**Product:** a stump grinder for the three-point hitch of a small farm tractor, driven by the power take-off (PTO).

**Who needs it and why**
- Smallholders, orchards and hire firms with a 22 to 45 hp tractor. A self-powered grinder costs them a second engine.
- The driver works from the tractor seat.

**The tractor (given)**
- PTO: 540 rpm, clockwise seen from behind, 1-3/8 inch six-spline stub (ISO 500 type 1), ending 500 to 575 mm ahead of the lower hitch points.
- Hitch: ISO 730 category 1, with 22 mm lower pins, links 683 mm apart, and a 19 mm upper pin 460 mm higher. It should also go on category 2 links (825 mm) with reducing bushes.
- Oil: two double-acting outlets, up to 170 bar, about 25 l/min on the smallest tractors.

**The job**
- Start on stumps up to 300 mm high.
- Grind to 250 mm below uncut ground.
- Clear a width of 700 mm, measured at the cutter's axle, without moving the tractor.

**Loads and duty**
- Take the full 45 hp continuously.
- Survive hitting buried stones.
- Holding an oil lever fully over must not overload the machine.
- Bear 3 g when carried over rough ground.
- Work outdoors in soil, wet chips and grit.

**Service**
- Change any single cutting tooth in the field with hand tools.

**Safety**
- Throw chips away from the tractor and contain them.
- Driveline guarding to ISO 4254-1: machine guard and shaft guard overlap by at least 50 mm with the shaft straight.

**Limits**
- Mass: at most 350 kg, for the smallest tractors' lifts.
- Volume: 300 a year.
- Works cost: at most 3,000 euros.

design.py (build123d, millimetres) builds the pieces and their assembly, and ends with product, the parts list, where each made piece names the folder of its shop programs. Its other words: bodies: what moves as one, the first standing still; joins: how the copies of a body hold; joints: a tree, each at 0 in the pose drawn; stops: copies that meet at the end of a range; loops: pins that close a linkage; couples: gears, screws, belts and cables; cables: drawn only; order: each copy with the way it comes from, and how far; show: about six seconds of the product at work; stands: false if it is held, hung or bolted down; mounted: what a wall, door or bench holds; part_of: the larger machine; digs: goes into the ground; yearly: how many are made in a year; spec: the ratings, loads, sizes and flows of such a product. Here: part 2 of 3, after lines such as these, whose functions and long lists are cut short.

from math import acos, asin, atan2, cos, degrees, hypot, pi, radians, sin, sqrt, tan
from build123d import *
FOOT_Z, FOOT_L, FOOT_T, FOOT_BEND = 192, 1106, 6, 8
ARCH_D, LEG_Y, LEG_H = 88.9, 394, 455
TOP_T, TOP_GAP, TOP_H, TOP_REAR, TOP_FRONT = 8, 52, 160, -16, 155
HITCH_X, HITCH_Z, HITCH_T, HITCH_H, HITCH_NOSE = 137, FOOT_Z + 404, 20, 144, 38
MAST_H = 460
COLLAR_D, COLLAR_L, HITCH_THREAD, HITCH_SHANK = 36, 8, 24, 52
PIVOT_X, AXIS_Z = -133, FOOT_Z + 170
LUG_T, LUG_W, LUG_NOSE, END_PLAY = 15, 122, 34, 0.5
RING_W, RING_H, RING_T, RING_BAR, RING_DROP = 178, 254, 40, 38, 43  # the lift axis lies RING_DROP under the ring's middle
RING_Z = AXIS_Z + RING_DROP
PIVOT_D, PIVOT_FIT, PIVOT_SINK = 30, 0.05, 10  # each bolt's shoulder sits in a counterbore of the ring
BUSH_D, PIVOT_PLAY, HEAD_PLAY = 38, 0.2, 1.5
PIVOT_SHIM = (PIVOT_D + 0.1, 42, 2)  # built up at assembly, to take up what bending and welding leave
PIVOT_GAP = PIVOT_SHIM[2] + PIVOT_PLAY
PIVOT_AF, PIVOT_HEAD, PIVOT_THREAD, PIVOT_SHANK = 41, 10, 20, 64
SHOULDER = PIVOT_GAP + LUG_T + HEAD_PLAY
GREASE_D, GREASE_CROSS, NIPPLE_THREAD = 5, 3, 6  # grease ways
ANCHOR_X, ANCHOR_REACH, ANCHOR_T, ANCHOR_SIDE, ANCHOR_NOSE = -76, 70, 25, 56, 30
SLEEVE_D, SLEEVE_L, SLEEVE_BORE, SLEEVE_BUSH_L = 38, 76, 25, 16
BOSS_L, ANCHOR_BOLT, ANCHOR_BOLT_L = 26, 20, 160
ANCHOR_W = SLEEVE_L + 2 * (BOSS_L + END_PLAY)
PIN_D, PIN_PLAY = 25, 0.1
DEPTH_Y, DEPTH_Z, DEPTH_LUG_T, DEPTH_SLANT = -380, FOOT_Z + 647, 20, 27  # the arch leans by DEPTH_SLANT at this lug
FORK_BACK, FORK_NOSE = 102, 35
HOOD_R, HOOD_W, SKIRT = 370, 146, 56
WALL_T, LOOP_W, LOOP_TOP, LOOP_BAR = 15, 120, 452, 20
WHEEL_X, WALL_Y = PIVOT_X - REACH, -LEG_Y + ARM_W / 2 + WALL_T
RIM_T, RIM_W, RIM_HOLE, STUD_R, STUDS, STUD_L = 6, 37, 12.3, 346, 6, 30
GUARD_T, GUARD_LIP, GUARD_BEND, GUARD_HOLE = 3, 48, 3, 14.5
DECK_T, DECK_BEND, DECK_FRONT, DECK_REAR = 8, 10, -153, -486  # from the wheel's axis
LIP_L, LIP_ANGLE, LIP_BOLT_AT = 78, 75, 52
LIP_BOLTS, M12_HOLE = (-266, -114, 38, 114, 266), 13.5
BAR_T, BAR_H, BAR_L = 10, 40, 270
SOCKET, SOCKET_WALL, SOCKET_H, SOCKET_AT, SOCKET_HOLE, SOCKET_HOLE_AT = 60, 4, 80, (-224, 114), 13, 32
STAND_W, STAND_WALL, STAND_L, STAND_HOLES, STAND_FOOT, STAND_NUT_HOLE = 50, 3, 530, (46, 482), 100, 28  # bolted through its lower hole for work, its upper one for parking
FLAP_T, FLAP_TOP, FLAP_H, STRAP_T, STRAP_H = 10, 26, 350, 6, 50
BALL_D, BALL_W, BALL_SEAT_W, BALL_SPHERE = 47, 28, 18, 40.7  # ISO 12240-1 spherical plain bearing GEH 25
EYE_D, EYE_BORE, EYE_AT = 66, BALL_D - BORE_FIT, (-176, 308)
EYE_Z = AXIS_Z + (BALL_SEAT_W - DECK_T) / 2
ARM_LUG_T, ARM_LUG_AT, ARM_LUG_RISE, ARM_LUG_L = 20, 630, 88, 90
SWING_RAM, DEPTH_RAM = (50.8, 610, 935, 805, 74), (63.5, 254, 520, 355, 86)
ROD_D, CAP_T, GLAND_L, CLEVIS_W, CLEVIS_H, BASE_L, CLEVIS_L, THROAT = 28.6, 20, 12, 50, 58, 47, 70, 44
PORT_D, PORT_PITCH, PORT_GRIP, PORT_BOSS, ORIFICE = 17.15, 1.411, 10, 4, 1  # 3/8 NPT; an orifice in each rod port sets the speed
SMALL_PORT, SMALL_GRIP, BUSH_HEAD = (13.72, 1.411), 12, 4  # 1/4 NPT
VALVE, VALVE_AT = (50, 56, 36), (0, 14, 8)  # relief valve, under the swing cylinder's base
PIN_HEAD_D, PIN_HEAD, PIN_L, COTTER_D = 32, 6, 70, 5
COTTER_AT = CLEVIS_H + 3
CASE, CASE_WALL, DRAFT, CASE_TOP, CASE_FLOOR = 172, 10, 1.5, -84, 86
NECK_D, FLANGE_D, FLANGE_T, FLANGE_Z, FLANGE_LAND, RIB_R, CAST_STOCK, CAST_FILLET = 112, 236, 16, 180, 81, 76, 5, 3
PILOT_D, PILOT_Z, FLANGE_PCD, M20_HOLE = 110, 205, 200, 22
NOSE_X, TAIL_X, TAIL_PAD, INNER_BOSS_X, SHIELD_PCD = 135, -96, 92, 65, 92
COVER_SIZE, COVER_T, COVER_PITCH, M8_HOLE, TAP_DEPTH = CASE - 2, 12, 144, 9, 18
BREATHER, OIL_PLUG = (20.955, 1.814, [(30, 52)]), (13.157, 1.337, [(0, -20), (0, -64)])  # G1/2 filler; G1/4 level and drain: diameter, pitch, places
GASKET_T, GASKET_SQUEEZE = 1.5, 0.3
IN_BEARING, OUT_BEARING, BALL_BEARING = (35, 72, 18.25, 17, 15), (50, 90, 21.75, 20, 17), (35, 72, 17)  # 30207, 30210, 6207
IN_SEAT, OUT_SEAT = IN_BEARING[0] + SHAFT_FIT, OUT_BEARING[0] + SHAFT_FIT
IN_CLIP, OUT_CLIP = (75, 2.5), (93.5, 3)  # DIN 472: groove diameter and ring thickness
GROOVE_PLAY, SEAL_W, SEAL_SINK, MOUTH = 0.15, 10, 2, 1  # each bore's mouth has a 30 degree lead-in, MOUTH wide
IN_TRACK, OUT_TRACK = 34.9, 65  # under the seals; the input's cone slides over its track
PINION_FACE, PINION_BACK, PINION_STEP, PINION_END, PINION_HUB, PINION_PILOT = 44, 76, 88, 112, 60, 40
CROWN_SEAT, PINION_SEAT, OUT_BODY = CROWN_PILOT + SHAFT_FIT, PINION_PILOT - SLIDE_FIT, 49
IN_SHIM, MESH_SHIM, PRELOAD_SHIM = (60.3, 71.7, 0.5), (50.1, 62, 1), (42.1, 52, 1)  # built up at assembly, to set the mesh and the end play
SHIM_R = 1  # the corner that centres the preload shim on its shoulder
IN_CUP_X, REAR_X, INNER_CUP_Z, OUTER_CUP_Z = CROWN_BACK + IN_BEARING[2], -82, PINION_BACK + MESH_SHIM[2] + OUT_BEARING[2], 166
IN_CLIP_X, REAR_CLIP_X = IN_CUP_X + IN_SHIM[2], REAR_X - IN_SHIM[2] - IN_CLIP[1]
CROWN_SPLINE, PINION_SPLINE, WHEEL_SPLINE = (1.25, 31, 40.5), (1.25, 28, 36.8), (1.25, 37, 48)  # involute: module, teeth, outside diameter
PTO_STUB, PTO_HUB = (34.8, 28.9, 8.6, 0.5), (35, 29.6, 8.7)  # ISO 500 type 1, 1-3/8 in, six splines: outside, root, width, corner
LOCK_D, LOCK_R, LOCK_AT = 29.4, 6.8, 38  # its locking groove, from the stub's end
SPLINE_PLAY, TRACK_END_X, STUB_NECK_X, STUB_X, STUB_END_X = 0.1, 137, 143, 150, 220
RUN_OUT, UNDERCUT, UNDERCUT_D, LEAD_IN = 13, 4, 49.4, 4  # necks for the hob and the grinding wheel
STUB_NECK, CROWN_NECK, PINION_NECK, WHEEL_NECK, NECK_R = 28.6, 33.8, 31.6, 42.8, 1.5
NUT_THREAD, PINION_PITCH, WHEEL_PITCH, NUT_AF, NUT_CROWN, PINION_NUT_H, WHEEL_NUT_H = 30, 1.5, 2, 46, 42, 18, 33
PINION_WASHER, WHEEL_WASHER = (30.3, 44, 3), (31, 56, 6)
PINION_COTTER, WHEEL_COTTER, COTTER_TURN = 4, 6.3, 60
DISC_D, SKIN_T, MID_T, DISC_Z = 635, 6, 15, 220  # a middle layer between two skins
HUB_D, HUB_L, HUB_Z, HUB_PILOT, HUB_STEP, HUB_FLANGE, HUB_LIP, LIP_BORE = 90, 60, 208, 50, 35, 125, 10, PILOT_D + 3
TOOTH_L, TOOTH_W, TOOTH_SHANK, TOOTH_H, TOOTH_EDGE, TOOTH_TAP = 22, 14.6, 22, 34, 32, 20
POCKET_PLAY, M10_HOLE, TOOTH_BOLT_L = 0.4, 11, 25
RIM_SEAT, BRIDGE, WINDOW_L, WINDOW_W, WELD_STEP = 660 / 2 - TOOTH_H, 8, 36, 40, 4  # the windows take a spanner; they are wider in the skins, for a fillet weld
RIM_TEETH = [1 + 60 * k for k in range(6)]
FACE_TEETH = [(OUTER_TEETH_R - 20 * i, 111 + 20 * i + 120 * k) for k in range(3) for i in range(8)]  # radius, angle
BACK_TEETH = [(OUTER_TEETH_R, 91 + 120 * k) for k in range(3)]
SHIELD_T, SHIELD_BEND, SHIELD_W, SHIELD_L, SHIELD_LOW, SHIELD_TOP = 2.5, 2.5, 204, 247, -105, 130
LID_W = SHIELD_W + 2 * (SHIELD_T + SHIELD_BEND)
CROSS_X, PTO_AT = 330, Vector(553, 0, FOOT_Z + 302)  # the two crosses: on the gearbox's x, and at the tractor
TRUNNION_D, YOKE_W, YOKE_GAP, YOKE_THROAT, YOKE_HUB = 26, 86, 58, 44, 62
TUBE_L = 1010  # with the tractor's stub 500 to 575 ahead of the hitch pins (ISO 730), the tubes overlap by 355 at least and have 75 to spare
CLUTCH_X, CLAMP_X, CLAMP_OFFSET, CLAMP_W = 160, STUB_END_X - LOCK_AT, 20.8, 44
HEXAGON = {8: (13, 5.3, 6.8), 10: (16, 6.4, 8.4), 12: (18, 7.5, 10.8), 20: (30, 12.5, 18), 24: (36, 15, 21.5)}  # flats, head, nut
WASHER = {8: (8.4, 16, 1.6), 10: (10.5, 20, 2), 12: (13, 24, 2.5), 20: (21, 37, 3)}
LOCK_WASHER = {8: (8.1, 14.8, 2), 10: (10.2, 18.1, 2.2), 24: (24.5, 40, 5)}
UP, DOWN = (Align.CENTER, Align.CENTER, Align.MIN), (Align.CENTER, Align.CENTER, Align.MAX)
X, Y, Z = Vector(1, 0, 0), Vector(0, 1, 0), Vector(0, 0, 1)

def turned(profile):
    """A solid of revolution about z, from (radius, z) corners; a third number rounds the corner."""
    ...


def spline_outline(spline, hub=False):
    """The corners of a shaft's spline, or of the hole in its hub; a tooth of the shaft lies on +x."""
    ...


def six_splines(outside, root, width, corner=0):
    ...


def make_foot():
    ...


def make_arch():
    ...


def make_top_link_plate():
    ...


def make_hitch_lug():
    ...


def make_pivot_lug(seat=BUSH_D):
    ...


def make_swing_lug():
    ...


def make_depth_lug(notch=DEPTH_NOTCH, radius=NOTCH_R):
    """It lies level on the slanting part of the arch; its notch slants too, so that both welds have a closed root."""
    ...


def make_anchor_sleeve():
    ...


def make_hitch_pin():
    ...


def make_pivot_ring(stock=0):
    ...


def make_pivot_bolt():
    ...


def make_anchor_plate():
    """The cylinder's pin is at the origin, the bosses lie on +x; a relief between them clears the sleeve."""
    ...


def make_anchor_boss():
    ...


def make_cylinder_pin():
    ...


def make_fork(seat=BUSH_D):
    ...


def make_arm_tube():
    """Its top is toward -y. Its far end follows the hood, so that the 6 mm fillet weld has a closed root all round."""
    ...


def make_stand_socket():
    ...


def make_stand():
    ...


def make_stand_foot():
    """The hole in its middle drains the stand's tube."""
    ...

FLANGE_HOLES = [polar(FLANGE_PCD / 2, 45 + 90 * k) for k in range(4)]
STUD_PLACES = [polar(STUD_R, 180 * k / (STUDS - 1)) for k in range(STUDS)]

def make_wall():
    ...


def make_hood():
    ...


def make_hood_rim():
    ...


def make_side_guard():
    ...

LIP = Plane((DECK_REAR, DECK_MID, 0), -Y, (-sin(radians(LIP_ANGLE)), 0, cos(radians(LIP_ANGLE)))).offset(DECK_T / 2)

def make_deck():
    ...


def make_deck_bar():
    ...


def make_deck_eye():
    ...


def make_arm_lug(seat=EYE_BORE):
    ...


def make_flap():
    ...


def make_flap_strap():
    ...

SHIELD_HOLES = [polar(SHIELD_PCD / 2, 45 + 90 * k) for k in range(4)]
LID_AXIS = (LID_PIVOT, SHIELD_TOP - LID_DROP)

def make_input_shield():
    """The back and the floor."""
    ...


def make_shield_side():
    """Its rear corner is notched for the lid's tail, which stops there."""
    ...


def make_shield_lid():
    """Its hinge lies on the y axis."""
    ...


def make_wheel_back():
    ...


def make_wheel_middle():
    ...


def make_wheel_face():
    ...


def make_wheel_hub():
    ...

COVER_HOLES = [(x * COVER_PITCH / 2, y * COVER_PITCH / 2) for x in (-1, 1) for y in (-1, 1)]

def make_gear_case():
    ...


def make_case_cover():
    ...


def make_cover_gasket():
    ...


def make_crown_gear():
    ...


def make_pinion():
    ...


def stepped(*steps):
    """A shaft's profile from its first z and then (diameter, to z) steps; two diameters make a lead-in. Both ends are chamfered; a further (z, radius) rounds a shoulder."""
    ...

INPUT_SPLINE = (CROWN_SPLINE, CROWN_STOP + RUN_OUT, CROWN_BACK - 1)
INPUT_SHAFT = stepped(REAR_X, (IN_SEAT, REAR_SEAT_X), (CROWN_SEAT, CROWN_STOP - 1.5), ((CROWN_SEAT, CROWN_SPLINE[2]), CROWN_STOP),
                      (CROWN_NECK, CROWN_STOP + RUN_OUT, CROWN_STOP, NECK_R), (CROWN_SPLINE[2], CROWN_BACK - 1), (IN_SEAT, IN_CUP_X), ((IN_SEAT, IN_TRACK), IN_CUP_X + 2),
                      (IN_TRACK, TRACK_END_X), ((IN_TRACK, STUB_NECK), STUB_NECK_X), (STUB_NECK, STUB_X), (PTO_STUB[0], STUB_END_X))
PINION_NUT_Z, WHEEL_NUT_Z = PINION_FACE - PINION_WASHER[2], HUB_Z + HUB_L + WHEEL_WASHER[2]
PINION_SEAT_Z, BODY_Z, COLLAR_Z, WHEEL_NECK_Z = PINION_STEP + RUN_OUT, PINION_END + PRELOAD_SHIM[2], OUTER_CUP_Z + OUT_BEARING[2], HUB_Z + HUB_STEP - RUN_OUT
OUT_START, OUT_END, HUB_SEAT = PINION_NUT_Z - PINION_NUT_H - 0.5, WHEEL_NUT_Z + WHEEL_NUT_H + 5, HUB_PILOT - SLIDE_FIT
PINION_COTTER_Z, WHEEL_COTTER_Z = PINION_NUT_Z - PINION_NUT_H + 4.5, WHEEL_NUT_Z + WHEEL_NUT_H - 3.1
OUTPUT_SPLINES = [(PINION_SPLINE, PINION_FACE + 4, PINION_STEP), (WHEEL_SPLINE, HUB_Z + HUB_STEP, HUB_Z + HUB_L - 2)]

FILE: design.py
OUTPUT_SHAFT = stepped(OUT_START, (NUT_THREAD, PINION_FACE + 4), (PINION_SPLINE[2], PINION_STEP), (PINION_NECK, PINION_SEAT_Z, PINION_SEAT_Z, NECK_R),
                       ((PINION_SEAT - 1, PINION_SEAT), PINION_SEAT_Z + 1), (PINION_SEAT, BODY_Z, BODY_Z, SHIM_R), (OUT_BODY, OUTER_CUP_Z - 2),
                       ((OUT_BODY, OUT_SEAT), OUTER_CUP_Z), (OUT_SEAT, COLLAR_Z - UNDERCUT), (UNDERCUT_D, COLLAR_Z, COLLAR_Z, NECK_R),
                       (OUT_TRACK, HUB_Z - LEAD_IN), ((OUT_TRACK, OUT_TRACK - LEAD_IN), HUB_Z), (UNDERCUT_D, HUB_Z + UNDERCUT, HUB_Z, NECK_R),
                       (HUB_SEAT, WHEEL_NECK_Z - 1), ((HUB_SEAT, HUB_SEAT - 1), WHEEL_NECK_Z), (WHEEL_NECK, HUB_Z + HUB_STEP, WHEEL_NECK_Z, NECK_R),
                       (WHEEL_SPLINE[2], HUB_Z + HUB_L - 2), (NUT_THREAD, OUT_END))


def splined(profile, splines):
    with BuildPart() as shaft:
        add(turned(profile))
        for spline, start, end in splines:
            with BuildSketch(Plane.XY.offset(start)):
                Circle(spline[2])
                Polygon(*spline_outline(spline), align=None, mode=Mode.SUBTRACT)
            extrude(amount=end - start, mode=Mode.SUBTRACT)
    return shaft.part


def make_input_shaft():
    with BuildPart() as shaft:
        add(splined(INPUT_SHAFT, [INPUT_SPLINE]))
        with BuildSketch(Plane.XY.offset(STUB_X)):
            Circle(PTO_STUB[0])
            add(six_splines(PTO_STUB[0] + 1, *PTO_STUB[1:]), mode=Mode.SUBTRACT)
        extrude(amount=STUB_END_X, mode=Mode.SUBTRACT)
        with Locations((0, 0, CLAMP_X)):
            Torus(LOCK_D / 2 + LOCK_R, LOCK_R, mode=Mode.SUBTRACT)
    return shaft.part


def make_output_shaft():
    with BuildPart() as shaft:
        add(splined(OUTPUT_SHAFT, OUTPUT_SPLINES))
        for d, z in ((PINION_COTTER, PINION_COTTER_Z), (WHEEL_COTTER, WHEEL_COTTER_Z)):
            with Locations(Pos(0, 0, z) * Rot(0, 0, COTTER_TURN) * Rot(0, 90, 0)):
                Hole(d / 2)
    return shaft.part


# ---------------------------------------------------------------- Bought units
def ports(ram, *turns):
    """The mouths of a cylinder's ports, base end first, on each side that has them."""
    *_, body, cap = ram
    return [Rot(turn, 0, 0) * Pos(x, 0, cap / 2 + PORT_BOSS) for turn in turns for x in (BASE_L + CAP_T - 4, BASE_L + body - CAP_T + 4)]


SWING_PORTS, DEPTH_PORTS = ports(SWING_RAM, 0, 180), ports(DEPTH_RAM, 0)


def make_barrel(bore, stroke, closed, body, cap, mouths):
    """The base pin lies on z, the rod points to +x."""
    deep = (cap - bore) / 2 + PORT_BOSS - 2
    ends = (BASE_L, BASE_L + body - CAP_T)
    with BuildPart() as barrel:
        with BuildSketch(*[Plane.YZ.offset(x) for x in ends]):
            RectangleRounded(cap, cap, 8)
        extrude(amount=CAP_T)
        with Locations(Plane.YZ.offset(BASE_L)):
            Cylinder(bore / 2 + 4.8, body + GLAND_L, align=UP)
            with GridLocations(cap - 18, cap - 18, 2, 2):
                Cylinder(5, body, align=UP)
        add(make_clevis(BASE_L, ANCHOR_T + 1))
        with Locations(Plane.YZ.offset(BASE_L + CAP_T)):
            Cylinder(bore / 2, body - 2 * CAP_T, align=UP, mode=Mode.SUBTRACT)
            Cylinder(ROD_D / 2 + 0.05, body, align=UP, mode=Mode.SUBTRACT)
        with Locations(*mouths):
            Cylinder(13, deep, align=DOWN)
            CounterBoreHole(7, PORT_D / 2, deep, deep + 8)
    return barrel.part


def make_relief_valve():
    """Its swivel screws into the base port. The tractor's two hoses come in on +y, the rod side's on +x; the two setting screws are under the caps on +z."""
    length, width, height = VALVE
    with BuildPart() as valve:
        add(make_plug(PORT_D, 22, VALVE_AT[2]))
        with Locations(VALVE_AT):
            Box(*VALVE, align=UP)
            with Locations((-length / 4, 0, height), (length / 4, 0, height)):
                Cylinder(11, 20, align=UP)
            with Locations(*[Pos(x, width / 2, height / 2) * Rot(-90, 0, 0) for x in (-length / 4, length / 4)]):
                Hole(PORT_D / 2, PORT_GRIP + 3)
        with Locations(Pos(length / 2, 0, 20) * Rot(0, 90, 0)):
            Hole(SMALL_PORT[0] / 2, SMALL_GRIP)
        with Locations((0, 0, -PORT_GRIP)):
            Cylinder(4, PORT_GRIP, align=UP, mode=Mode.SUBTRACT)
    return valve.part


def make_orifice_elbow():
    """Its hose leaves toward -x."""
    with BuildPart() as elbow:
        add(make_plug(PORT_D, 19, 30))
        with Locations(Pos(0, 0, 20) * Rot(0, -90, 0)):
            Cylinder(8, 30, align=UP)
            Cylinder(5, 30, align=UP, mode=Mode.SUBTRACT)
        with Locations((0, 0, 25)):
            CounterBoreHole(ORIFICE / 2, 5, 23 + PORT_GRIP, 25 + PORT_GRIP)
    return elbow.part


def make_port_plug():
    with BuildPart() as plug:
        Cylinder(PORT_D / 2, PORT_GRIP, align=DOWN)
        with BuildSketch():
            RegularPolygon(4, 6, major_radius=False)
        extrude(amount=-6, mode=Mode.SUBTRACT)
    return plug.part


def make_orifice_bush():
    """The orifice lies under its 1/4 NPT mouth."""
    with BuildPart() as bush:
        add(make_plug(PORT_D, 19, BUSH_HEAD))
        with Locations((0, 0, BUSH_HEAD)):
            CounterBoreHole(ORIFICE / 2, SMALL_PORT[0] / 2, SMALL_GRIP)
    return bush.part


def make_clevis(length, gap):
    with BuildPart() as clevis:
        with BuildSketch():
            Circle(CLEVIS_W / 2)
            Rectangle(length, CLEVIS_W, align=(Align.MIN, Align.CENTER))
            Circle(PIN_D / 2 + 0.05, mode=Mode.SUBTRACT)
        extrude(amount=CLEVIS_H / 2, both=True)
        Box(2 * THROAT, 2 * CLEVIS_W, gap, mode=Mode.SUBTRACT)
    return clevis.part


def make_rod(bore, stroke, closed, body, cap):
    """Its pin lies on z, the piston toward +x."""
    with BuildPart() as rod:
        add(make_clevis(CLEVIS_L, BALL_W + 1))
        with Locations(Plane.YZ.offset(CLEVIS_L)):
            Cylinder(ROD_D / 2, closed - BASE_L - CAP_T - CLEVIS_L, align=UP)
        with Locations(Plane.YZ.offset(closed - BASE_L - CAP_T)):
            Cylinder(bore / 2 - 0.05, body - 2 * CAP_T - stroke, align=DOWN)
    return rod.part


def make_yoke():
    """The fork of a driveline joint: its bearings lie on x, its hub toward +z."""
    with BuildPart() as yoke:
        with BuildSketch(Plane.YZ):
            Circle(20)
            Rectangle(40, YOKE_THROAT + 14, align=(Align.CENTER, Align.MIN))
            Circle(TRUNNION_D / 2 + 0.05, mode=Mode.SUBTRACT)
        extrude(amount=YOKE_W / 2, both=True)
        Box(YOKE_GAP, YOKE_W, 2 * YOKE_THROAT, mode=Mode.SUBTRACT)
        with Locations((0, 0, YOKE_THROAT + 4)):
            Cylinder(YOKE_HUB / 2, 47, align=UP)
    return yoke.part


def make_cross():
    with BuildPart() as cross:
        with Locations(Plane.YZ, Plane.XZ):
            Cylinder(TRUNNION_D / 2, YOKE_W)
            Cylinder(TRUNNION_D / 2 + 2, YOKE_GAP - 0.2)
    return cross.part


def make_tractor_yoke():
    with BuildPart() as yoke:
        add(make_yoke())
        with Locations(*[(0, 0, z) for z in range(58, 95, 6)]):  # the ribbed locking collar
            Cylinder(48, 3, align=DOWN)
            Cylinder(45, 6, align=DOWN)
        with BuildSketch(Plane.XY.offset(YOKE_THROAT)):  # fits the tractor's ISO 500 type 1 stub
            add(six_splines(*PTO_HUB))
        extrude(amount=60, mode=Mode.SUBTRACT)
    return yoke.part


def make_half_shaft(size):
    """A yoke with its three-cornered tube."""
    with BuildPart() as shaft:
        add(make_yoke())
        with BuildSketch(Plane.XY.offset(90)) as tube:
            RegularPolygon(size, 3, major_radius=False)
            fillet(tube.vertices(), size - 6)
            offset(amount=-3.9, mode=Mode.SUBTRACT)
        extrude(amount=TUBE_L - 90)
    return shaft.part


def make_shaft_guard(outside):
    """A bell and a tube, on a collar that rides on the yoke's hub."""
    return turned([*outside, *[(r - 2.5, z) for r, z in outside[::-1] if z > 96], (YOKE_HUB / 2, 96), (YOKE_HUB / 2, 88),
                   (outside[2][0] - 2.5, 88), *[(r - 2.5, z) for r, z in outside[2::-1]]])


OUTER_GUARD = [(76, -35), (76, 34), (52, 72), (52, 97), (52, 132), (46, 133), (46, 168), (41, 169), (41, 745)]
INNER_GUARD = [(74, -15), (74, 34), (50, 72), (50, 97), (50, 125), (38, 135), (38, TUBE_L - 5)]

def make_slip_clutch():
    """Hub, plates, linings, eight springs and yoke, along the gearbox's input."""
    plates = STUB_END_X + 2
    with BuildPart() as clutch:
        with Locations(Pos(0, 0, CROSS_X) * Rot(180, 0, 0)):
            add(make_yoke())
        add(turned([(0, CLUTCH_X), (34, CLUTCH_X), (34, plates - 8), (90, plates - 8), (90, plates), (66, plates), (66, plates + 14), (90, plates + 14),
                    (90, plates + 22), (0, plates + 22)]))
        with Locations((0, 0, CLAMP_X)):
            Box(68, CLAMP_W, 26)
        with Locations((0, 0, plates - 14)), PolarLocations(77, 8, 22.5):
            Cylinder(8, 6, align=UP)
            Cylinder(5, 77, align=UP)
            with Locations((0, 0, 36)):
                Cylinder(11, 31.75, align=UP)
        with BuildSketch():
            add(six_splines(*PTO_HUB))
        extrude(amount=plates, mode=Mode.SUBTRACT)
        with Locations(*[Plane.XZ * Pos(s * CLAMP_OFFSET, CLAMP_X) for s in (-1, 1)]):
            Hole(6.1)
            with Locations((0, 0, CLAMP_W / 2), Pos(0, 0, -CLAMP_W / 2) * Rot(180, 0, 0)):
                Cylinder(15, 20, align=UP, mode=Mode.SUBTRACT)
    return clutch.part


def make_tooth():
    """It stands on z = 0 and cuts toward +x, with a raked and relieved carbide edge."""
    half, edge = TOOTH_L / 2, TOOTH_L / 2 + 2.5
    with BuildPart() as tooth:
        with BuildSketch(Plane.XZ):
            Polygon((-half, TOOTH_SHANK), (half, TOOTH_SHANK), (edge, TOOTH_H), (-half, TOOTH_H - 5), align=None)
        extrude(amount=TOOTH_EDGE / 2, both=True)
        with BuildSketch():  # side clearance
            Polygon((-half, -half), (half, -TOOTH_EDGE / 2), (edge, -TOOTH_EDGE / 2), (edge, TOOTH_EDGE / 2), (half, TOOTH_EDGE / 2), (-half, half), align=None)
        extrude(amount=TOOTH_H, mode=Mode.INTERSECT)
        with BuildSketch():
            RectangleRounded(TOOTH_L, TOOTH_W, 2)
        extrude(amount=TOOTH_SHANK)
        Cylinder(5, TOOTH_TAP, align=UP, mode=Mode.SUBTRACT)
    return tooth.part


# ---------------------------------------------------------------- Standard parts
def make_ring(bore, outside, length):
    with BuildPart() as ring:
        Cylinder(outside / 2, length, align=UP)
        Hole(bore / 2)
    return ring.part


def hexagon(flats, height):
    with BuildPart() as prism:
        with BuildSketch():
            RegularPolygon(flats / 2, 6, major_radius=False)
        extrude(amount=height)
        Cone(flats / 2 + 1.2 * height, flats / 2, height, align=UP, mode=Mode.INTERSECT)
    return prism.part


def make_bolt(d, length):
    with BuildPart() as bolt:
        add(hexagon(*HEXAGON[d][:2]))
        Cylinder(d / 2, length, align=DOWN)
    return bolt.part

def make_nut(d, insert=False):
    flats, _, height = HEXAGON[d]
    with BuildPart() as nut:
        add(hexagon(flats, height))
        if insert:
            with Locations((0, 0, height)):
                Cone(0.47 * flats, 0.4 * flats, 0.3 * d, align=UP)
        Hole(d / 2)
    return nut.part


def make_castle_nut(height, slot, deep):
    with BuildPart() as nut:
        add(hexagon(NUT_AF, height - deep), rotation=(0, 0, 30))
        Cylinder(NUT_CROWN / 2, height, align=UP)
        Hole(NUT_THREAD / 2)
        with Locations((0, 0, height)), PolarLocations(0, 3):
            Box(NUT_AF, slot + 0.7, 2 * deep, mode=Mode.SUBTRACT)
    return nut.part


def make_split_pin(hole, shaft, nut=0):
    """Its eye is on +x, and stands in the slot of a castle nut; its legs are bent apart behind the shaft or nut."""
    r, tail = hole / 2 - 0.1, max(shaft, nut) / 2
    with BuildPart() as pin:
        with Locations(Plane.YZ.offset(-tail - r)):
            Cylinder(r, tail + shaft / 2 + 2 * r, align=UP)
        with Locations((shaft / 2 + 1.8 * r, 0)):
            Torus(1.3 * r, 0.6 * r, rotation=(90 if nut else 0, 0, 0))
        with Locations(*[Pos(-tail - 0.4 * r, 0) * Rot(0, 0, turn) * Rot(0, -90, 0) for turn in (-80, 80)]):
            Cylinder(0.5 * r, 5 * r, align=UP)
    return pin.part


def make_grease_nipple(flush=False):
    head = [(0, 3)] if flush else [(2.45, 4.4), (2.45, 5.8), (3.25, 6.8), (3.25, 7.9), (1.6, 10.5), (0, 10.5)]
    with BuildPart() as nipple:
        add(hexagon(7, 3))
        add(turned([(0, -5.5), (3, -5.5), (3, 3), *head]))
    return nipple.part


def make_weld_bolt():
    with BuildPart() as bolt:
        Cylinder(12, 3.7, align=DOWN)
        Cylinder(6, STUD_L, align=UP)
    return bolt.part


def make_ball(outer):
    with BuildPart() as ring:
        if outer:
            Cylinder(BALL_D / 2, BALL_SEAT_W)
            Sphere(BALL_SPHERE / 2 + 0.04, mode=Mode.SUBTRACT)
        else:
            Cylinder(BALL_D / 2, BALL_W)
            Sphere(BALL_SPHERE / 2, mode=Mode.INTERSECT)
            Hole(PIN_D / 2)
    return ring.part


def make_taper_ring(bore, outside, width, cone_w, cup_w, cup):
    """The cup's back is on z = 0, the cone's at z = width; the cone includes its rollers."""
    small = outside / 2 - 0.2 * (outside - bore)
    large = small + 0.28 * cup_w
    if cup:
        return turned([(small, 0), (outside / 2, 0), (outside / 2, cup_w), (large, cup_w)])
    start = width - cone_w
    return turned([(bore / 2, start), (small + 0.28 * start - 0.04, start), (large - 0.04, cup_w), (bore / 2 + 7, width), (bore / 2 + NECK_R, width),
                   (bore / 2, width - NECK_R)])


def make_ball_ring(outer):
    """The inner ring includes its balls."""
    bore, outside, width = BALL_BEARING
    with BuildPart() as ring:
        add(make_ring(outside - 10, outside, width) if outer else make_ring(bore, bore + 12, width))
        with Locations((0, 0, width / 2)):
            if outer:
                Torus((bore + outside) / 4, 5.6, mode=Mode.SUBTRACT)
            else:
                Torus((bore + outside) / 4, 5.55)
    return ring.part


def make_seal(bore, outside):
    """The air side, with its dust lip, is on z = 0; with no bore it is a blind cap. Its rubber-coated steel shell is 0.3 over size (ISO 6194)."""
    r = (outside + 0.3) / 2
    lip = [(bore / 2 + 3, 3), (bore / 2 + 3, 9), (bore / 2, 7), (bore / 2 + 1.5, 3), (bore / 2, 0)] if bore else [(0, 3), (0, 0)]
    return turned([(r, 0), (r, SEAL_W), (r - 3, SEAL_W), (r - 3, 3), *lip])


def make_circlip(groove, thickness):
    with BuildPart() as clip:
        add(make_ring(groove - 13, groove, thickness))
        Box(10, groove, 3 * thickness, align=(Align.CENTER, Align.MAX, Align.CENTER), mode=Mode.SUBTRACT)
    return clip.part


def make_plug(thread, flats, height):
    with BuildPart() as plug:
        add(hexagon(flats, height))
        Cylinder(thread / 2, PORT_GRIP, align=DOWN)
    return plug.part


# ---------------------------------------------------------------- Places
def at(origin, z=Z, x=None):
    return Location(Plane(origin, x_dir=x or (Y if abs(Vector(z).X) > 0.9 else X), z_dir=z))


def flipped(z=0):
    return Pos(0, 0, z) * Rot(180, 0, 0)


def point(place):
    return Vector(place.position)


def axis(place, local=Z):
    return point(place * Pos(local)) - point(place)


PIVOT = Vector(PIVOT_X, -LEG_Y, AXIS_Z)
WALL = at((WHEEL_X, WALL_Y, AXIS_Z), -Y)
DECK = Pos(WHEEL_X, WALL_Y, AXIS_Z)
# The stand is drawn up for work, and its nut pulls it against one side of its socket
STAND = DECK * Pos(SOCKET_AT[0] - (SOCKET - 2 * SOCKET_WALL - STAND_W) / 2, SOCKET_AT[1], DECK_T / 2 + SOCKET_HOLE_AT - STAND_HOLES[0])
STAND_SEAT = DECK * at((SOCKET_AT[0] - SOCKET / 2, SOCKET_AT[1], DECK_T / 2 + SOCKET_HOLE_AT), -X)
BOX = WALL * Pos(0, 0, -FLANGE_Z)
INPUT = at(point(BOX), X, Y)
COVER = BOX * Pos(0, 0, CASE_TOP - GASKET_T + GASKET_SQUEEZE) * Rot(0, 180, 0)  # its y is up
SHIELD = Pos(point(BOX) + X * NOSE_X)
LID = SHIELD * Pos(LID_AXIS[0], 0, LID_AXIS[1])
GUARD = WALL * Pos(0, 0, WALL_T + HOOD_W + RIM_T)
FLAP = DECK * Location(LIP)

PIVOT_SEATS = [at((PIVOT_X, -LEG_Y, RING_Z + s * RING_H / 2), Z * s) for s in (1, -1)] + [at(PIVOT + Y * s * RING_W / 2, Y * s) for s in (1, -1)]
*NIPPLE_SEATS, FLUSH_NIPPLE_SEAT = [PIVOT_SEATS[n] * Pos(0, 0, SHOULDER + PIVOT_HEAD) for n in (0, 1, 3, 2)]  # flush beside the driveline
HITCH_SEATS = [at((HITCH_X, s * (LEG_Y + HITCH_T / 2), HITCH_Z), Y * s, Z) for s in (1, -1)]
SWING_ANCHOR, DEPTH_ANCHOR = Vector(ANCHOR_X, LEG_Y, EYE_Z), Vector(ANCHOR_X, DEPTH_Y, DEPTH_Z)
SWING_EYE, DEPTH_EYE = Vector(WHEEL_X + EYE_AT[0], WALL_Y + EYE_AT[1], EYE_Z), Vector(PIVOT_X - ARM_LUG_AT, DEPTH_Y, AXIS_Z + ARM_LUG_RISE)
DEPTH_WAY = (DEPTH_EYE - DEPTH_ANCHOR).normalized()
DEPTH_UP = Y.cross(DEPTH_WAY)
SWING_BASE, DEPTH_BASE = SWING_ANCHOR - X * ANCHOR_REACH, DEPTH_ANCHOR + DEPTH_WAY * ANCHOR_REACH
SWING_WAY = (SWING_EYE - SWING_BASE).normalized()
ANCHOR_AXES = [at(SWING_ANCHOR, Y, Z), at(DEPTH_ANCHOR, -Y, Z)]  # toward the bolts' heads
ANCHOR_PLATES = [at(SWING_BASE), at(DEPTH_BASE, DEPTH_UP, -DEPTH_WAY)]
BARRELS = [at(SWING_BASE, Z, SWING_WAY), at(DEPTH_BASE, DEPTH_UP, DEPTH_WAY)]
ROD_ENDS = [at(SWING_EYE, Z, -SWING_WAY), at(DEPTH_EYE, -Y, -DEPTH_WAY)]
VALVE_SEAT, ELBOW_SEAT = [BARRELS[0] * mouth for mouth in SWING_PORTS[2:]]
PIN_SEATS = [place * Pos(0, 0, CLEVIS_H / 2) * Rot(0, 0, 90) for place in BARRELS + ROD_ENDS]

CLUTCH_CROSS = point(BOX) + X * CROSS_X
SHAFT_WAY = (PTO_AT - CLUTCH_CROSS).normalized()
SHAFT_PIN = Y.cross(SHAFT_WAY).normalized()  # square to the shaft and to the level arms of both crosses

# A tooth cuts toward its own +x; the wheel turns toward smaller angles
TOOTH_SEATS = ([BOX * Rot(0, 0, a) * Pos(r, 0, DISC_Z + SKIN_T) * Rot(0, 0, -90) for r, a in FACE_TEETH]
               + [BOX * Rot(0, 0, a) * at((RIM_SEAT, 0, DISC_Z + SKIN_T + MID_T / 2), X, -Y) for a in RIM_TEETH]
               + [BOX * Rot(0, 0, a) * at((r, 0, DISC_Z + SKIN_T + MID_T), -Z, -Y) for r, a in BACK_TEETH])
TOOTH_GRIPS = [SKIN_T] * len(FACE_TEETH) + [BRIDGE] * len(RIM_TEETH) + [SKIN_T] * len(BACK_TEETH)
TOOTH_BOLT_SEATS = [seat * flipped(-grip) for seat, grip in zip(TOOTH_SEATS, TOOTH_GRIPS)]
CLAMP_SEATS = [INPUT * Rot(0, 0, turn) * at((CLAMP_OFFSET, CLAMP_W / 2, CLAMP_X), Y) for turn in (0, 180)]
LID_SEATS = [LID * at(Y * s * LID_W / 2, Y * s) for s in (1, -1)]
SHIELD_SEATS = [INPUT * Pos(x, y, NOSE_X + SHIELD_T) for x, y in SHIELD_HOLES]
OUT_CUPS = [BOX * flipped(INNER_CUP_Z), BOX * Pos(0, 0, OUTER_CUP_Z)]

if __name__ == "__main__":
    top_plate, hitch_lug, pivot_lug, sleeve, hitch_pin = make_top_link_plate(), make_hitch_lug(), make_pivot_lug(), make_anchor_sleeve(), make_hitch_pin()
    pivot_bolt, anchor_plate, boss, cylinder_pin = make_pivot_bolt(), make_anchor_plate(), make_anchor_boss(), make_cylinder_pin()
    pivot_bush, sleeve_bush = make_ring(PIVOT_D + PIVOT_PLAY, BUSH_D, LUG_T), make_ring(ANCHOR_BOLT + 0.1, SLEEVE_BORE, SLEEVE_BUSH_L)
    washer = {d: make_ring(*size) for d, size in WASHER.items()}
    lock_washer = {d: make_ring(*size) for d, size in LOCK_WASHER.items()}
    hitch_nut, lock_nut = make_nut(HITCH_THREAD), {d: make_nut(d, insert=True) for d in (10, 12, 20)}
    bolt = {size: make_bolt(*size) for size in ((8, 20), (8, 30), (10, 25), (12, 45), (12, 60), (12, 80), (20, 60), (20, ANCHOR_BOLT_L))}
    nipple, weld_bolt, cotter = make_grease_nipple(), make_weld_bolt(), make_split_pin(COTTER_D, PIN_D)
    ball_seat, ball, tooth, cross = make_ball(True), make_ball(False), make_tooth(), make_cross()
    out_cup, out_cone = make_taper_ring(*OUT_BEARING, True), make_taper_ring(*OUT_BEARING, False)
    in_clip, out_clip, in_shim = make_circlip(*IN_CLIP), make_circlip(*OUT_CLIP), make_ring(*IN_SHIM)
    oil_plug, port_plug, pivot_shim, shield_side = make_plug(OIL_PLUG[0], 19, 8), make_port_plug(), make_ring(*PIVOT_SHIM), make_shield_side()
    assembly = Compound(children=[
        Pos(0, 0, FOOT_Z - FOOT_T / 2) * make_foot(),  # Foot
        Pos(0, 0, FOOT_Z) * make_arch(),  # Arch
        *[at((0, y, HITCH_Z + MAST_H), -Y) * top_plate for y in (TOP_GAP / 2 + TOP_T, -TOP_GAP / 2)],  # Top link plate
        *[at((HITCH_X, y + HITCH_T / 2, HITCH_Z), -Y) * hitch_lug for y in (LEG_Y, -LEG_Y)],  # Hitch lug
        *[seat * Pos(0, 0, PIVOT_GAP) * pivot_lug for seat in PIVOT_SEATS[:2]],  # Pivot lug
        Pos(0, LEG_Y, EYE_Z - LUG_T / 2) * make_swing_lug(),  # Swing lug
        Pos(0, DEPTH_Y, DEPTH_Z - DEPTH_LUG_T / 2) * make_depth_lug(),  # Depth lug
        *[place * Pos(0, 0, -SLEEVE_L / 2) * sleeve for place in ANCHOR_AXES],  # Anchor sleeve
        *[place * Pos(0, 0, z) * sleeve_bush for place in ANCHOR_AXES for z in (SLEEVE_L / 2 - SLEEVE_BUSH_L, -SLEEVE_L / 2)],  # Anchor bush
        *[seat * hitch_pin for seat in HITCH_SEATS],  # Hitch pin
        *[seat * flipped(-HITCH_T) * lock_washer[24] for seat in HITCH_SEATS],  # Hitch washer
        *[seat * flipped(-HITCH_T - LOCK_WASHER[24][2]) * hitch_nut for seat in HITCH_SEATS],  # Hitch nut
        at((PIVOT_X, -LEG_Y, RING_Z), X) * make_pivot_ring(),  # Pivot ring
        *[seat * Pos(0, 0, PIVOT_GAP) * pivot_bush for seat in PIVOT_SEATS],  # Pivot bush
        *[seat * pivot_shim for seat in PIVOT_SEATS],  # Pivot shim
        *[seat * Pos(0, 0, SHOULDER) * pivot_bolt for seat in PIVOT_SEATS],  # Pivot bolt
        *[seat * flipped(-RING_BAR) * lock_nut[20] for seat in PIVOT_SEATS],  # Pivot nut
        *[seat * nipple for seat in NIPPLE_SEATS],  # Grease nipple
        FLUSH_NIPPLE_SEAT * make_grease_nipple(flush=True),  # Flush nipple
        *[Pos(centre + Z * SLEEVE_D / 2) * nipple for centre in (SWING_ANCHOR, DEPTH_ANCHOR)],  # Grease nipple
        Pos(PIVOT) * make_fork(),  # Fork
        at(PIVOT - X * FORK_BACK, -X) * make_arm_tube(),  # Arm tube
        at(DEPTH_EYE + Y * ARM_LUG_T / 2, -Y) * make_arm_lug(),  # Arm lug
        WALL * make_wall(),  # Wall
        WALL * Pos(0, 0, WALL_T) * make_hood(),  # Hood
        GUARD * Pos(0, 0, -RIM_T) * make_hood_rim(),  # Hood rim
        *[GUARD * Pos(*place, -RIM_T) * weld_bolt for place in STUD_PLACES],  # Weld bolt
        DECK * make_deck(),  # Deck
        DECK * at((DECK_FRONT + BAR_T / 2, 0, (DECK_T - BAR_H) / 2), Y) * make_deck_bar(),  # Deck bar
        Pos(SWING_EYE - Z * BALL_SEAT_W / 2) * make_deck_eye(),  # Deck eye
        DECK * Pos(*SOCKET_AT, DECK_T / 2) * make_stand_socket(),  # Stand socket
        STAND * make_stand(),  # Stand
        STAND * Pos(0, 0, -DECK_T) * make_stand_foot(),  # Stand foot
        STAND_SEAT * bolt[12, 80],  # Stand bolt
        STAND_SEAT * flipped(-SOCKET_WALL - STAND_W) * lock_nut[12],  # Stand nut
        *[place * ball_seat for place in ROD_ENDS],  # Ball seat
        *[place * ball for place in ROD_ENDS],  # Ball
        GUARD * make_side_guard(),  # Side guard
        *[GUARD * Pos(*place, GUARD_T) * washer[12] for place in STUD_PLACES],  # Guard washer
        *[GUARD * Pos(*place, GUARD_T + WASHER[12][2]) * lock_nut[12] for place in STUD_PLACES],  # Guard nut
        FLAP * Pos(0, -FLAP_TOP) * make_flap(),  # Flap
        FLAP * Pos(0, -LIP_BOLT_AT, FLAP_T) * make_flap_strap(),  # Flap strap
        *[FLAP * Pos(x, -LIP_BOLT_AT, FLAP_T + STRAP_T) * washer[12] for x in LIP_BOLTS],  # Flap washer

        *[FLAP * Pos(x, -LIP_BOLT_AT, FLAP_T + STRAP_T + WASHER[12][2]) * bolt[12, 45] for x in LIP_BOLTS],  # Flap bolt
        *[FLAP * Pos(x, -LIP_BOLT_AT) * flipped(-DECK_T) * lock_nut[12] for x in LIP_BOLTS],  # Flap nut
        *[place * anchor_plate for place in ANCHOR_PLATES],  # Anchor plate
        *[place * Pos(0, 0, z) * boss for place in ANCHOR_AXES for z in (ANCHOR_W / 2 - BOSS_L, -ANCHOR_W / 2)],  # Anchor boss
        *[place * Pos(0, 0, ANCHOR_W / 2) * bolt[20, ANCHOR_BOLT_L] for place in ANCHOR_AXES],  # Anchor bolt
        *[place * flipped(-ANCHOR_W / 2) * washer[20] for place in ANCHOR_AXES],  # Anchor washer
        *[place * flipped(-ANCHOR_W / 2 - WASHER[20][2]) * lock_nut[20] for place in ANCHOR_AXES],  # Anchor nut
        BARRELS[0] * make_barrel(*SWING_RAM, SWING_PORTS),  # Swing barrel
        ROD_ENDS[0] * make_rod(*SWING_RAM),  # Swing rod
        BARRELS[1] * make_barrel(*DEPTH_RAM, DEPTH_PORTS),  # Depth barrel
        ROD_ENDS[1] * make_rod(*DEPTH_RAM),  # Depth rod
        *[BARRELS[0] * mouth * port_plug for mouth in SWING_PORTS[:2]],  # Port plug
        VALVE_SEAT * make_relief_valve(),  # Relief valve
        ELBOW_SEAT * make_orifice_elbow(),  # Orifice elbow
        BARRELS[1] * DEPTH_PORTS[1] * make_orifice_bush(),  # Orifice bush
        *[seat * cylinder_pin for seat in PIN_SEATS],  # Cylinder pin
        *[seat * Pos(0, 0, -COTTER_AT) * cotter for seat in PIN_SEATS],  # Split pin
        BOX * make_gear_case(),  # Gear case
        COVER * make_case_cover(),  # Case cover
        COVER * Pos(0, 0, GASKET_SQUEEZE / 2 - GASKET_T) * make_cover_gasket(),  # Cover gasket
        *[COVER * Pos(*place, COVER_T) * lock_washer[8] for place in COVER_HOLES],  # Cover washer
        *[COVER * Pos(*place, COVER_T + LOCK_WASHER[8][2]) * bolt[8, 30] for place in COVER_HOLES],  # Cover bolt
        COVER * Pos(*BREATHER[2][0], COVER_T) * make_plug(BREATHER[0], 27, 16),  # Breather
        *[COVER * Pos(*place, COVER_T) * oil_plug for place in OIL_PLUG[2]],  # Oil plug
        *[WALL * Pos(*place, WALL_T) * bolt[20, 60] for place in FLANGE_HOLES],  # Gearbox bolt
        *[WALL * Pos(*place) * flipped(-FLANGE_T) * lock_nut[20] for place in FLANGE_HOLES],  # Gearbox nut
        INPUT * make_input_shaft(),  # Input shaft
        INPUT * make_crown_gear(),  # Crown gear
        INPUT * flipped(IN_CUP_X) * make_taper_ring(*IN_BEARING, True),  # Input cup

        INPUT * flipped(IN_CUP_X) * make_taper_ring(*IN_BEARING, False),  # Input cone
        INPUT * Pos(0, 0, REAR_X) * make_ball_ring(True),  # Rear bearing outer ring
        INPUT * Pos(0, 0, REAR_X) * make_ball_ring(False),  # Rear bearing inner ring
        *[INPUT * Pos(0, 0, x) * in_clip for x in (IN_CLIP_X, REAR_CLIP_X)],  # Input circlip
        *[INPUT * Pos(0, 0, x) * in_shim for x in (IN_CUP_X, REAR_X - IN_SHIM[2])],  # Input shim
        INPUT * flipped(NOSE_X - SEAL_SINK) * make_seal(IN_TRACK, IN_BEARING[1]),  # Input seal
        INPUT * Pos(0, 0, TAIL_X) * make_seal(0, IN_BEARING[1]),  # Blind cap
        BOX * make_output_shaft(),  # Output shaft
        BOX * make_pinion(),  # Pinion
        *[place * out_cup for place in OUT_CUPS],  # Output cup
        *[place * out_cone for place in OUT_CUPS],  # Output cone
        *[BOX * Pos(0, 0, z) * out_clip for z in (INNER_CUP_Z, OUTER_CUP_Z - OUT_CLIP[1])],  # Output circlip
        BOX * Pos(0, 0, PINION_BACK) * make_ring(*MESH_SHIM),  # Pinion shim
        BOX * Pos(0, 0, PINION_END) * make_ring(*PRELOAD_SHIM),  # Preload shim
        BOX * flipped(PILOT_Z - SEAL_SINK) * make_seal(OUT_TRACK, OUT_BEARING[1]),  # Output seal
        BOX * flipped(PINION_FACE) * make_ring(*PINION_WASHER),  # Pinion washer
        BOX * flipped(PINION_NUT_Z) * make_castle_nut(PINION_NUT_H, PINION_COTTER, 8.5),  # Pinion nut
        BOX * Pos(0, 0, PINION_COTTER_Z) * Rot(0, 0, COTTER_TURN) * make_split_pin(PINION_COTTER, NUT_THREAD, NUT_CROWN),  # Pinion split pin
        BOX * Pos(0, 0, HUB_Z) * make_wheel_hub(),  # Wheel hub
        BOX * Pos(0, 0, DISC_Z) * make_wheel_back(),  # Wheel back
        BOX * Pos(0, 0, DISC_Z + SKIN_T) * make_wheel_middle(),  # Wheel middle
        BOX * Pos(0, 0, DISC_Z + SKIN_T + MID_T) * make_wheel_face(),  # Wheel face
        *[seat * tooth for seat in TOOTH_SEATS],  # Tooth
        *[seat * lock_washer[10] for seat in TOOTH_BOLT_SEATS],  # Tooth washer
        *[seat * Pos(0, 0, LOCK_WASHER[10][2]) * bolt[10, TOOTH_BOLT_L] for seat in TOOTH_BOLT_SEATS],  # Tooth bolt
        BOX * Pos(0, 0, HUB_Z + HUB_L) * make_ring(*WHEEL_WASHER),  # Wheel washer
        BOX * Pos(0, 0, WHEEL_NUT_Z) * make_castle_nut(WHEEL_NUT_H, WHEEL_COTTER, 9),  # Wheel nut
        BOX * Pos(0, 0, WHEEL_COTTER_Z) * Rot(0, 0, COTTER_TURN) * make_split_pin(WHEEL_COTTER, NUT_THREAD, NUT_CROWN),  # Wheel split pin
        SHIELD * make_input_shield(),  # Input shield
        *[SHIELD * at(Y * y, -Y) * shield_side for y in (SHIELD_W / 2, SHIELD_T - SHIELD_W / 2)],  # Shield side
        *[seat * washer[8] for seat in SHIELD_SEATS],  # Shield washer
        *[seat * Pos(0, 0, WASHER[8][2]) * lock_washer[8] for seat in SHIELD_SEATS],  # Shield lock washer
        *[seat * Pos(0, 0, WASHER[8][2] + LOCK_WASHER[8][2]) * bolt[8, 20] for seat in SHIELD_SEATS],  # Shield bolt
        LID * make_shield_lid(),  # Shield lid
        *[seat * flipped(-SHIELD_T) * washer[10] for seat in LID_SEATS],  # Lid washer
        *[seat * bolt[10, 25] for seat in LID_SEATS],  # Lid bolt
        *[seat * flipped(-2 * SHIELD_T - SHIELD_BEND) * lock_nut[10] for seat in LID_SEATS],  # Lid nut
        INPUT * make_slip_clutch(),  # Slip clutch
        *[seat * bolt[12, 60] for seat in CLAMP_SEATS],  # Clutch bolt
        *[seat * flipped(-CLAMP_W) * lock_nut[12] for seat in CLAMP_SEATS],  # Clutch nut
        *[at(centre, Y.cross(SHAFT_PIN), Y) * cross for centre in (CLUTCH_CROSS, PTO_AT)],  # Cross
        at(CLUTCH_CROSS, SHAFT_WAY, SHAFT_PIN) * make_half_shaft(18),  # Inner shaft
        at(CLUTCH_CROSS, SHAFT_WAY, SHAFT_PIN) * make_shaft_guard(INNER_GUARD),  # Inner guard
        at(PTO_AT, -SHAFT_WAY, SHAFT_PIN) * make_half_shaft(22),  # Outer shaft
        at(PTO_AT, -SHAFT_WAY, SHAFT_PIN) * make_shaft_guard(OUTER_GUARD),  # Outer guard
        at(PTO_AT, X, Y) * make_tractor_yoke(),  # Tractor yoke
    ])


# ---------------------------------------------------------------- The product
def copies(name, *numbers):
    return [f"{name}-{n}" for n in numbers or [1]]


def every(name, count):
    return copies(name, *range(1, count + 1))


def first(*names):
    return [f"{name}-1" for name in names]


def made(material, finish, *names):
    return {name: {"folder": name.lower().replace(" ", "_"), "material": material, "finish": finish} for name in names}


def bought(what, *names, finish="zinc steel", material="steel", **more):
    return {name: {"bought": what, "finish": finish, "material": material, **more} for name in names}


def thread(male, d, pitch, start, end):
    return [{"male": male, "d": d, "pitch": pitch, "from": [0, 0, start], "to": [0, 0, end]}]


def port_threads(mouths):
    return [{"male": False, "d": PORT_D, "pitch": PORT_PITCH, "from": point(mouth), "to": point(mouth * Pos(0, 0, -PORT_GRIP - 3))} for mouth in mouths]


def put(names, way, travel):
    return {"put": [names] if isinstance(names, str) else names, "from": way, "travel": travel}


def each(name, ways, travel, start=1):
    return [put(f"{name}-{n}", way, travel) for n, way in enumerate(ways, start)]


def joint(name, kind, on, moves, origin, way, **more):
    return {"name": name, "type": kind, "on": on, "moves": moves, "at": origin, "axis": way, **more}


PAINT, S235, S355, ALLOY = "light grey paint", "mild steel S235", "structural steel S355", "alloy steel 42CrMo4"
DRIVELINE = "PTO driveline, series 5, 1105 between the crosses when closed, 1-3/8 in yoke, guards and friction clutch set to 900 N m"
SWING_UNIT, DEPTH_UNIT = [f"tie-rod hydraulic cylinder {bore} x {stroke}, {closed} closed, clevises for 25 mm pins, 240 bar" for bore, stroke, closed, *_ in (SWING_RAM, DEPTH_RAM)]
IN_PORT = thread(True, PORT_D, PORT_PITCH, -PORT_GRIP, 0)
PIVOT_WAYS = [Z, -Z, Y, -Y]
LIP_OUT, PIN_WAYS = LIP.z_dir, [axis(seat) for seat in PIN_SEATS]
COTTER_WAY, TEETH = axis(BOX * Rot(0, 0, COTTER_TURN), X), len(TOOTH_SEATS)

product = {
    "name": "PTO stump grinder", "yearly": 300, "stands": False, "part_of": "tractor",
    "mounted": every("Hitch pin", 2) + every("Top link plate", 2),
    "digs": first("Wheel back", "Wheel middle", "Wheel face") + every("Tooth", TEETH),
    "pieces": {
        **made(S235, PAINT, "Foot", "Fork", "Hood", "Hood rim", "Deck", "Deck bar", "Stand socket", "Stand", "Stand foot", "Side guard", "Flap strap", "Input shield", "Shield side", "Shield lid"),
        **made(S355, PAINT, "Arch", "Top link plate", "Hitch lug", "Pivot lug", "Swing lug", "Depth lug", "Anchor sleeve", "Pivot ring", "Anchor plate", "Anchor boss",
               "Arm tube", "Arm lug", "Wall", "Deck eye", "Wheel back", "Wheel middle", "Wheel face", "Wheel hub"),
        **made(ALLOY, "zinc steel", "Hitch pin", "Pivot bolt", "Cylinder pin"),
        **made(ALLOY, "ground steel", "Input shaft", "Output shaft"),
        **made("case-hardening steel 16MnCr5", "steel", "Crown gear", "Pinion"),
        **made("cast iron", PAINT, "Gear case", "Case cover"),
        **made("rubber NR", "black rubber", "Flap"), **made("rubber NBR", "black rubber", "Cover gasket"),
        **bought(SWING_UNIT, "Swing barrel", finish=PAINT, threads=port_threads(SWING_PORTS)), **bought(SWING_UNIT, "Swing rod", finish="chrome"),
        **bought(DEPTH_UNIT, "Depth barrel", finish=PAINT, threads=port_threads(DEPTH_PORTS)), **bought(DEPTH_UNIT, "Depth rod", finish="chrome"),
        **bought("adjustable two-way relief valve, 3/8 NPT, feed to return set to 10.3 bar, return to feed set to 15 bar", "Relief valve", threads=IN_PORT),
        **bought("elbow 3/8 NPT to 1/4 hose, with 1 mm orifice", "Orifice elbow", threads=IN_PORT),
        **bought("hexagon bush 3/8 to 1/4 NPT, with 1 mm orifice", "Orifice bush", threads=IN_PORT + thread(False, *SMALL_PORT, BUSH_HEAD - SMALL_GRIP, BUSH_HEAD)),
        **bought("hexagon socket plug 3/8 NPT", "Port plug", threads=IN_PORT),
        **bought(DRIVELINE, "Slip clutch", "Cross", "Inner shaft", "Outer shaft", "Tractor yoke", finish="black paint"),
        **bought(DRIVELINE, "Inner guard", "Outer guard", finish="light grey plastic", material="HDPE"),
        **bought("carbide-tipped stump tooth, 32 mm edge, shank 22 x 14.6, tapped M10", "Tooth", finish="blackened steel", material="hardened steel with tungsten carbide",
                 threads=thread(False, 10, 1.5, 0, TOOTH_TAP)),
        **bought("spring steel tension bush DIN 1498 30 x 38 x 15", "Pivot bush", finish="blackened steel", material="spring steel"),
        **bought("spring steel tension bush DIN 1498 20 x 25 x 16", "Anchor bush", finish="blackened steel", material="spring steel"),
        **bought("spherical plain bearing GEH 25 C, PTFE-lined, 25 x 47 x 28", "Ball seat", "Ball", finish="ground steel", material="bearing steel 100Cr6"),
        **bought("ISO 355 taper roller bearing 30207 (35 x 72 x 18.25)", "Input cup", "Input cone", finish="ground steel", material="bearing steel 100Cr6"),
        **bought("ISO 355 taper roller bearing 30210 (50 x 90 x 21.75)", "Output cup", "Output cone", finish="ground steel", material="bearing steel 100Cr6"),
        **bought("ball bearing 6207 C3, 35 x 72 x 17", "Rear bearing outer ring", "Rear bearing inner ring", finish="ground steel", material="bearing steel 100Cr6"),
        **bought("bore circlip DIN 472 72 x 2.5, groove 75 x 2.65", "Input circlip", finish="blackened steel", material="spring steel", flexible=True),
        **bought("bore circlip DIN 472 90 x 3, groove 93.5 x 3.15", "Output circlip", finish="blackened steel", material="spring steel", flexible=True),
        **bought("rotary shaft seal 35 x 72 x 10, type AS, nbr", "Input seal", finish="black rubber", material="rubber NBR"),
        **bought("rotary shaft seal 65 x 90 x 10, type AS, nbr", "Output seal", finish="black rubber", material="rubber NBR"),
        **bought("end cap seal 72 x 10, nbr", "Blind cap", finish="black rubber", material="rubber NBR"),
        **bought("breather plug G1/2 with captive seal", "Breather", threads=thread(True, *BREATHER[:2], -10, 0)),
        **bought("hexagon plug G1/4 with captive seal", "Oil plug", threads=thread(True, *OIL_PLUG[:2], -10, 0)),
        **bought("straight cone grease nipple, M6", "Grease nipple", threads=thread(True, NIPPLE_THREAD, 1, -5.5, 0)),
        **bought("flush grease nipple DIN 3405 A, M6", "Flush nipple", threads=thread(True, NIPPLE_THREAD, 1, -5.5, 0)),
        **bought("projection weld bolt M12 x 30, DIN 34817", "Weld bolt", finish="steel", material=S235, threads=thread(True, 12, 1.75, 4, STUD_L)),
        **bought("low castle nut M30x1.5, 18 high, for a 4 mm split pin", "Pinion nut", threads=thread(False, NUT_THREAD, PINION_PITCH, 0, PINION_NUT_H)),
        **bought("castle nut DIN 935 M30x2", "Wheel nut", threads=thread(False, NUT_THREAD, WHEEL_PITCH, 0, WHEEL_NUT_H)),
        **bought("hardened washer 30.3 x 44 x 3", "Pinion washer"), **bought("hardened washer 31 x 56 x 6", "Wheel washer"),
        **bought("shim set 60.3 x 71.7, built up to 0.5", "Input shim", finish="steel"), **bought("shim rings DIN 988 30 x 42, built up to 2", "Pivot shim", finish="steel"),
        **bought("shim rings DIN 988 50 x 62, built up to 1", "Pinion shim", finish="steel"), **bought("shim rings DIN 988 42 x 52, built up to 1", "Preload shim", finish="steel"),
        **bought("opened split pin ISO1234 5 x 40, in 25 mm pin, zinc-plated steel", "Split pin", material="mild steel", set=True),
        **bought("opened split pin ISO1234 4 x 50, in 42 mm nut, zinc-plated steel", "Pinion split pin", material="mild steel", set=True),
        **bought("opened split pin ISO1234 6.3 x 63, in 42 mm nut, zinc-plated steel", "Wheel split pin", material="mild steel", set=True),
        **bought("spring lock washer M10, DIN 127 B", "Tooth washer"), **bought("spring lock washer M24, DIN 127 B", "Hitch washer"),
        **bought("spring lock washer M8, DIN 127 B", "Cover washer", "Shield lock washer"),
        **{name: {"bought": what} for what, names in {
            "ISO4017 M8x20": ["Shield bolt"], "ISO4017 M8x30": ["Cover bolt"], "ISO4017 M10x25": ["Lid bolt"], "ISO4017 M10x25 10.9": ["Tooth bolt"],
            "ISO4017 M12x45": ["Flap bolt"], "ISO4017 M12x60": ["Clutch bolt"], "ISO4017 M12x80": ["Stand bolt"], "ISO4017 M20x60": ["Gearbox bolt"],
            "ISO4032 M24": ["Hitch nut"], "ISO7040 M10": ["Lid nut"], "ISO7040 M12": ["Clutch nut", "Guard nut", "Flap nut", "Stand nut"],
            "ISO7040 M20": ["Pivot nut", "Gearbox nut", "Anchor nut"], "ISO7089 M8": ["Shield washer"], "ISO7089 M10": ["Lid washer"],
            "ISO7089 M12": ["Guard washer", "Flap washer"], "ISO7089 M20": ["Anchor washer"]}.items() for name in names},
        **bought("hexagon bolt ISO 4014 M20x160, class 8.8", "Anchor bolt", threads=thread(True, ANCHOR_BOLT, 2.5, 52 - ANCHOR_BOLT_L, -ANCHOR_BOLT_L)),
    },
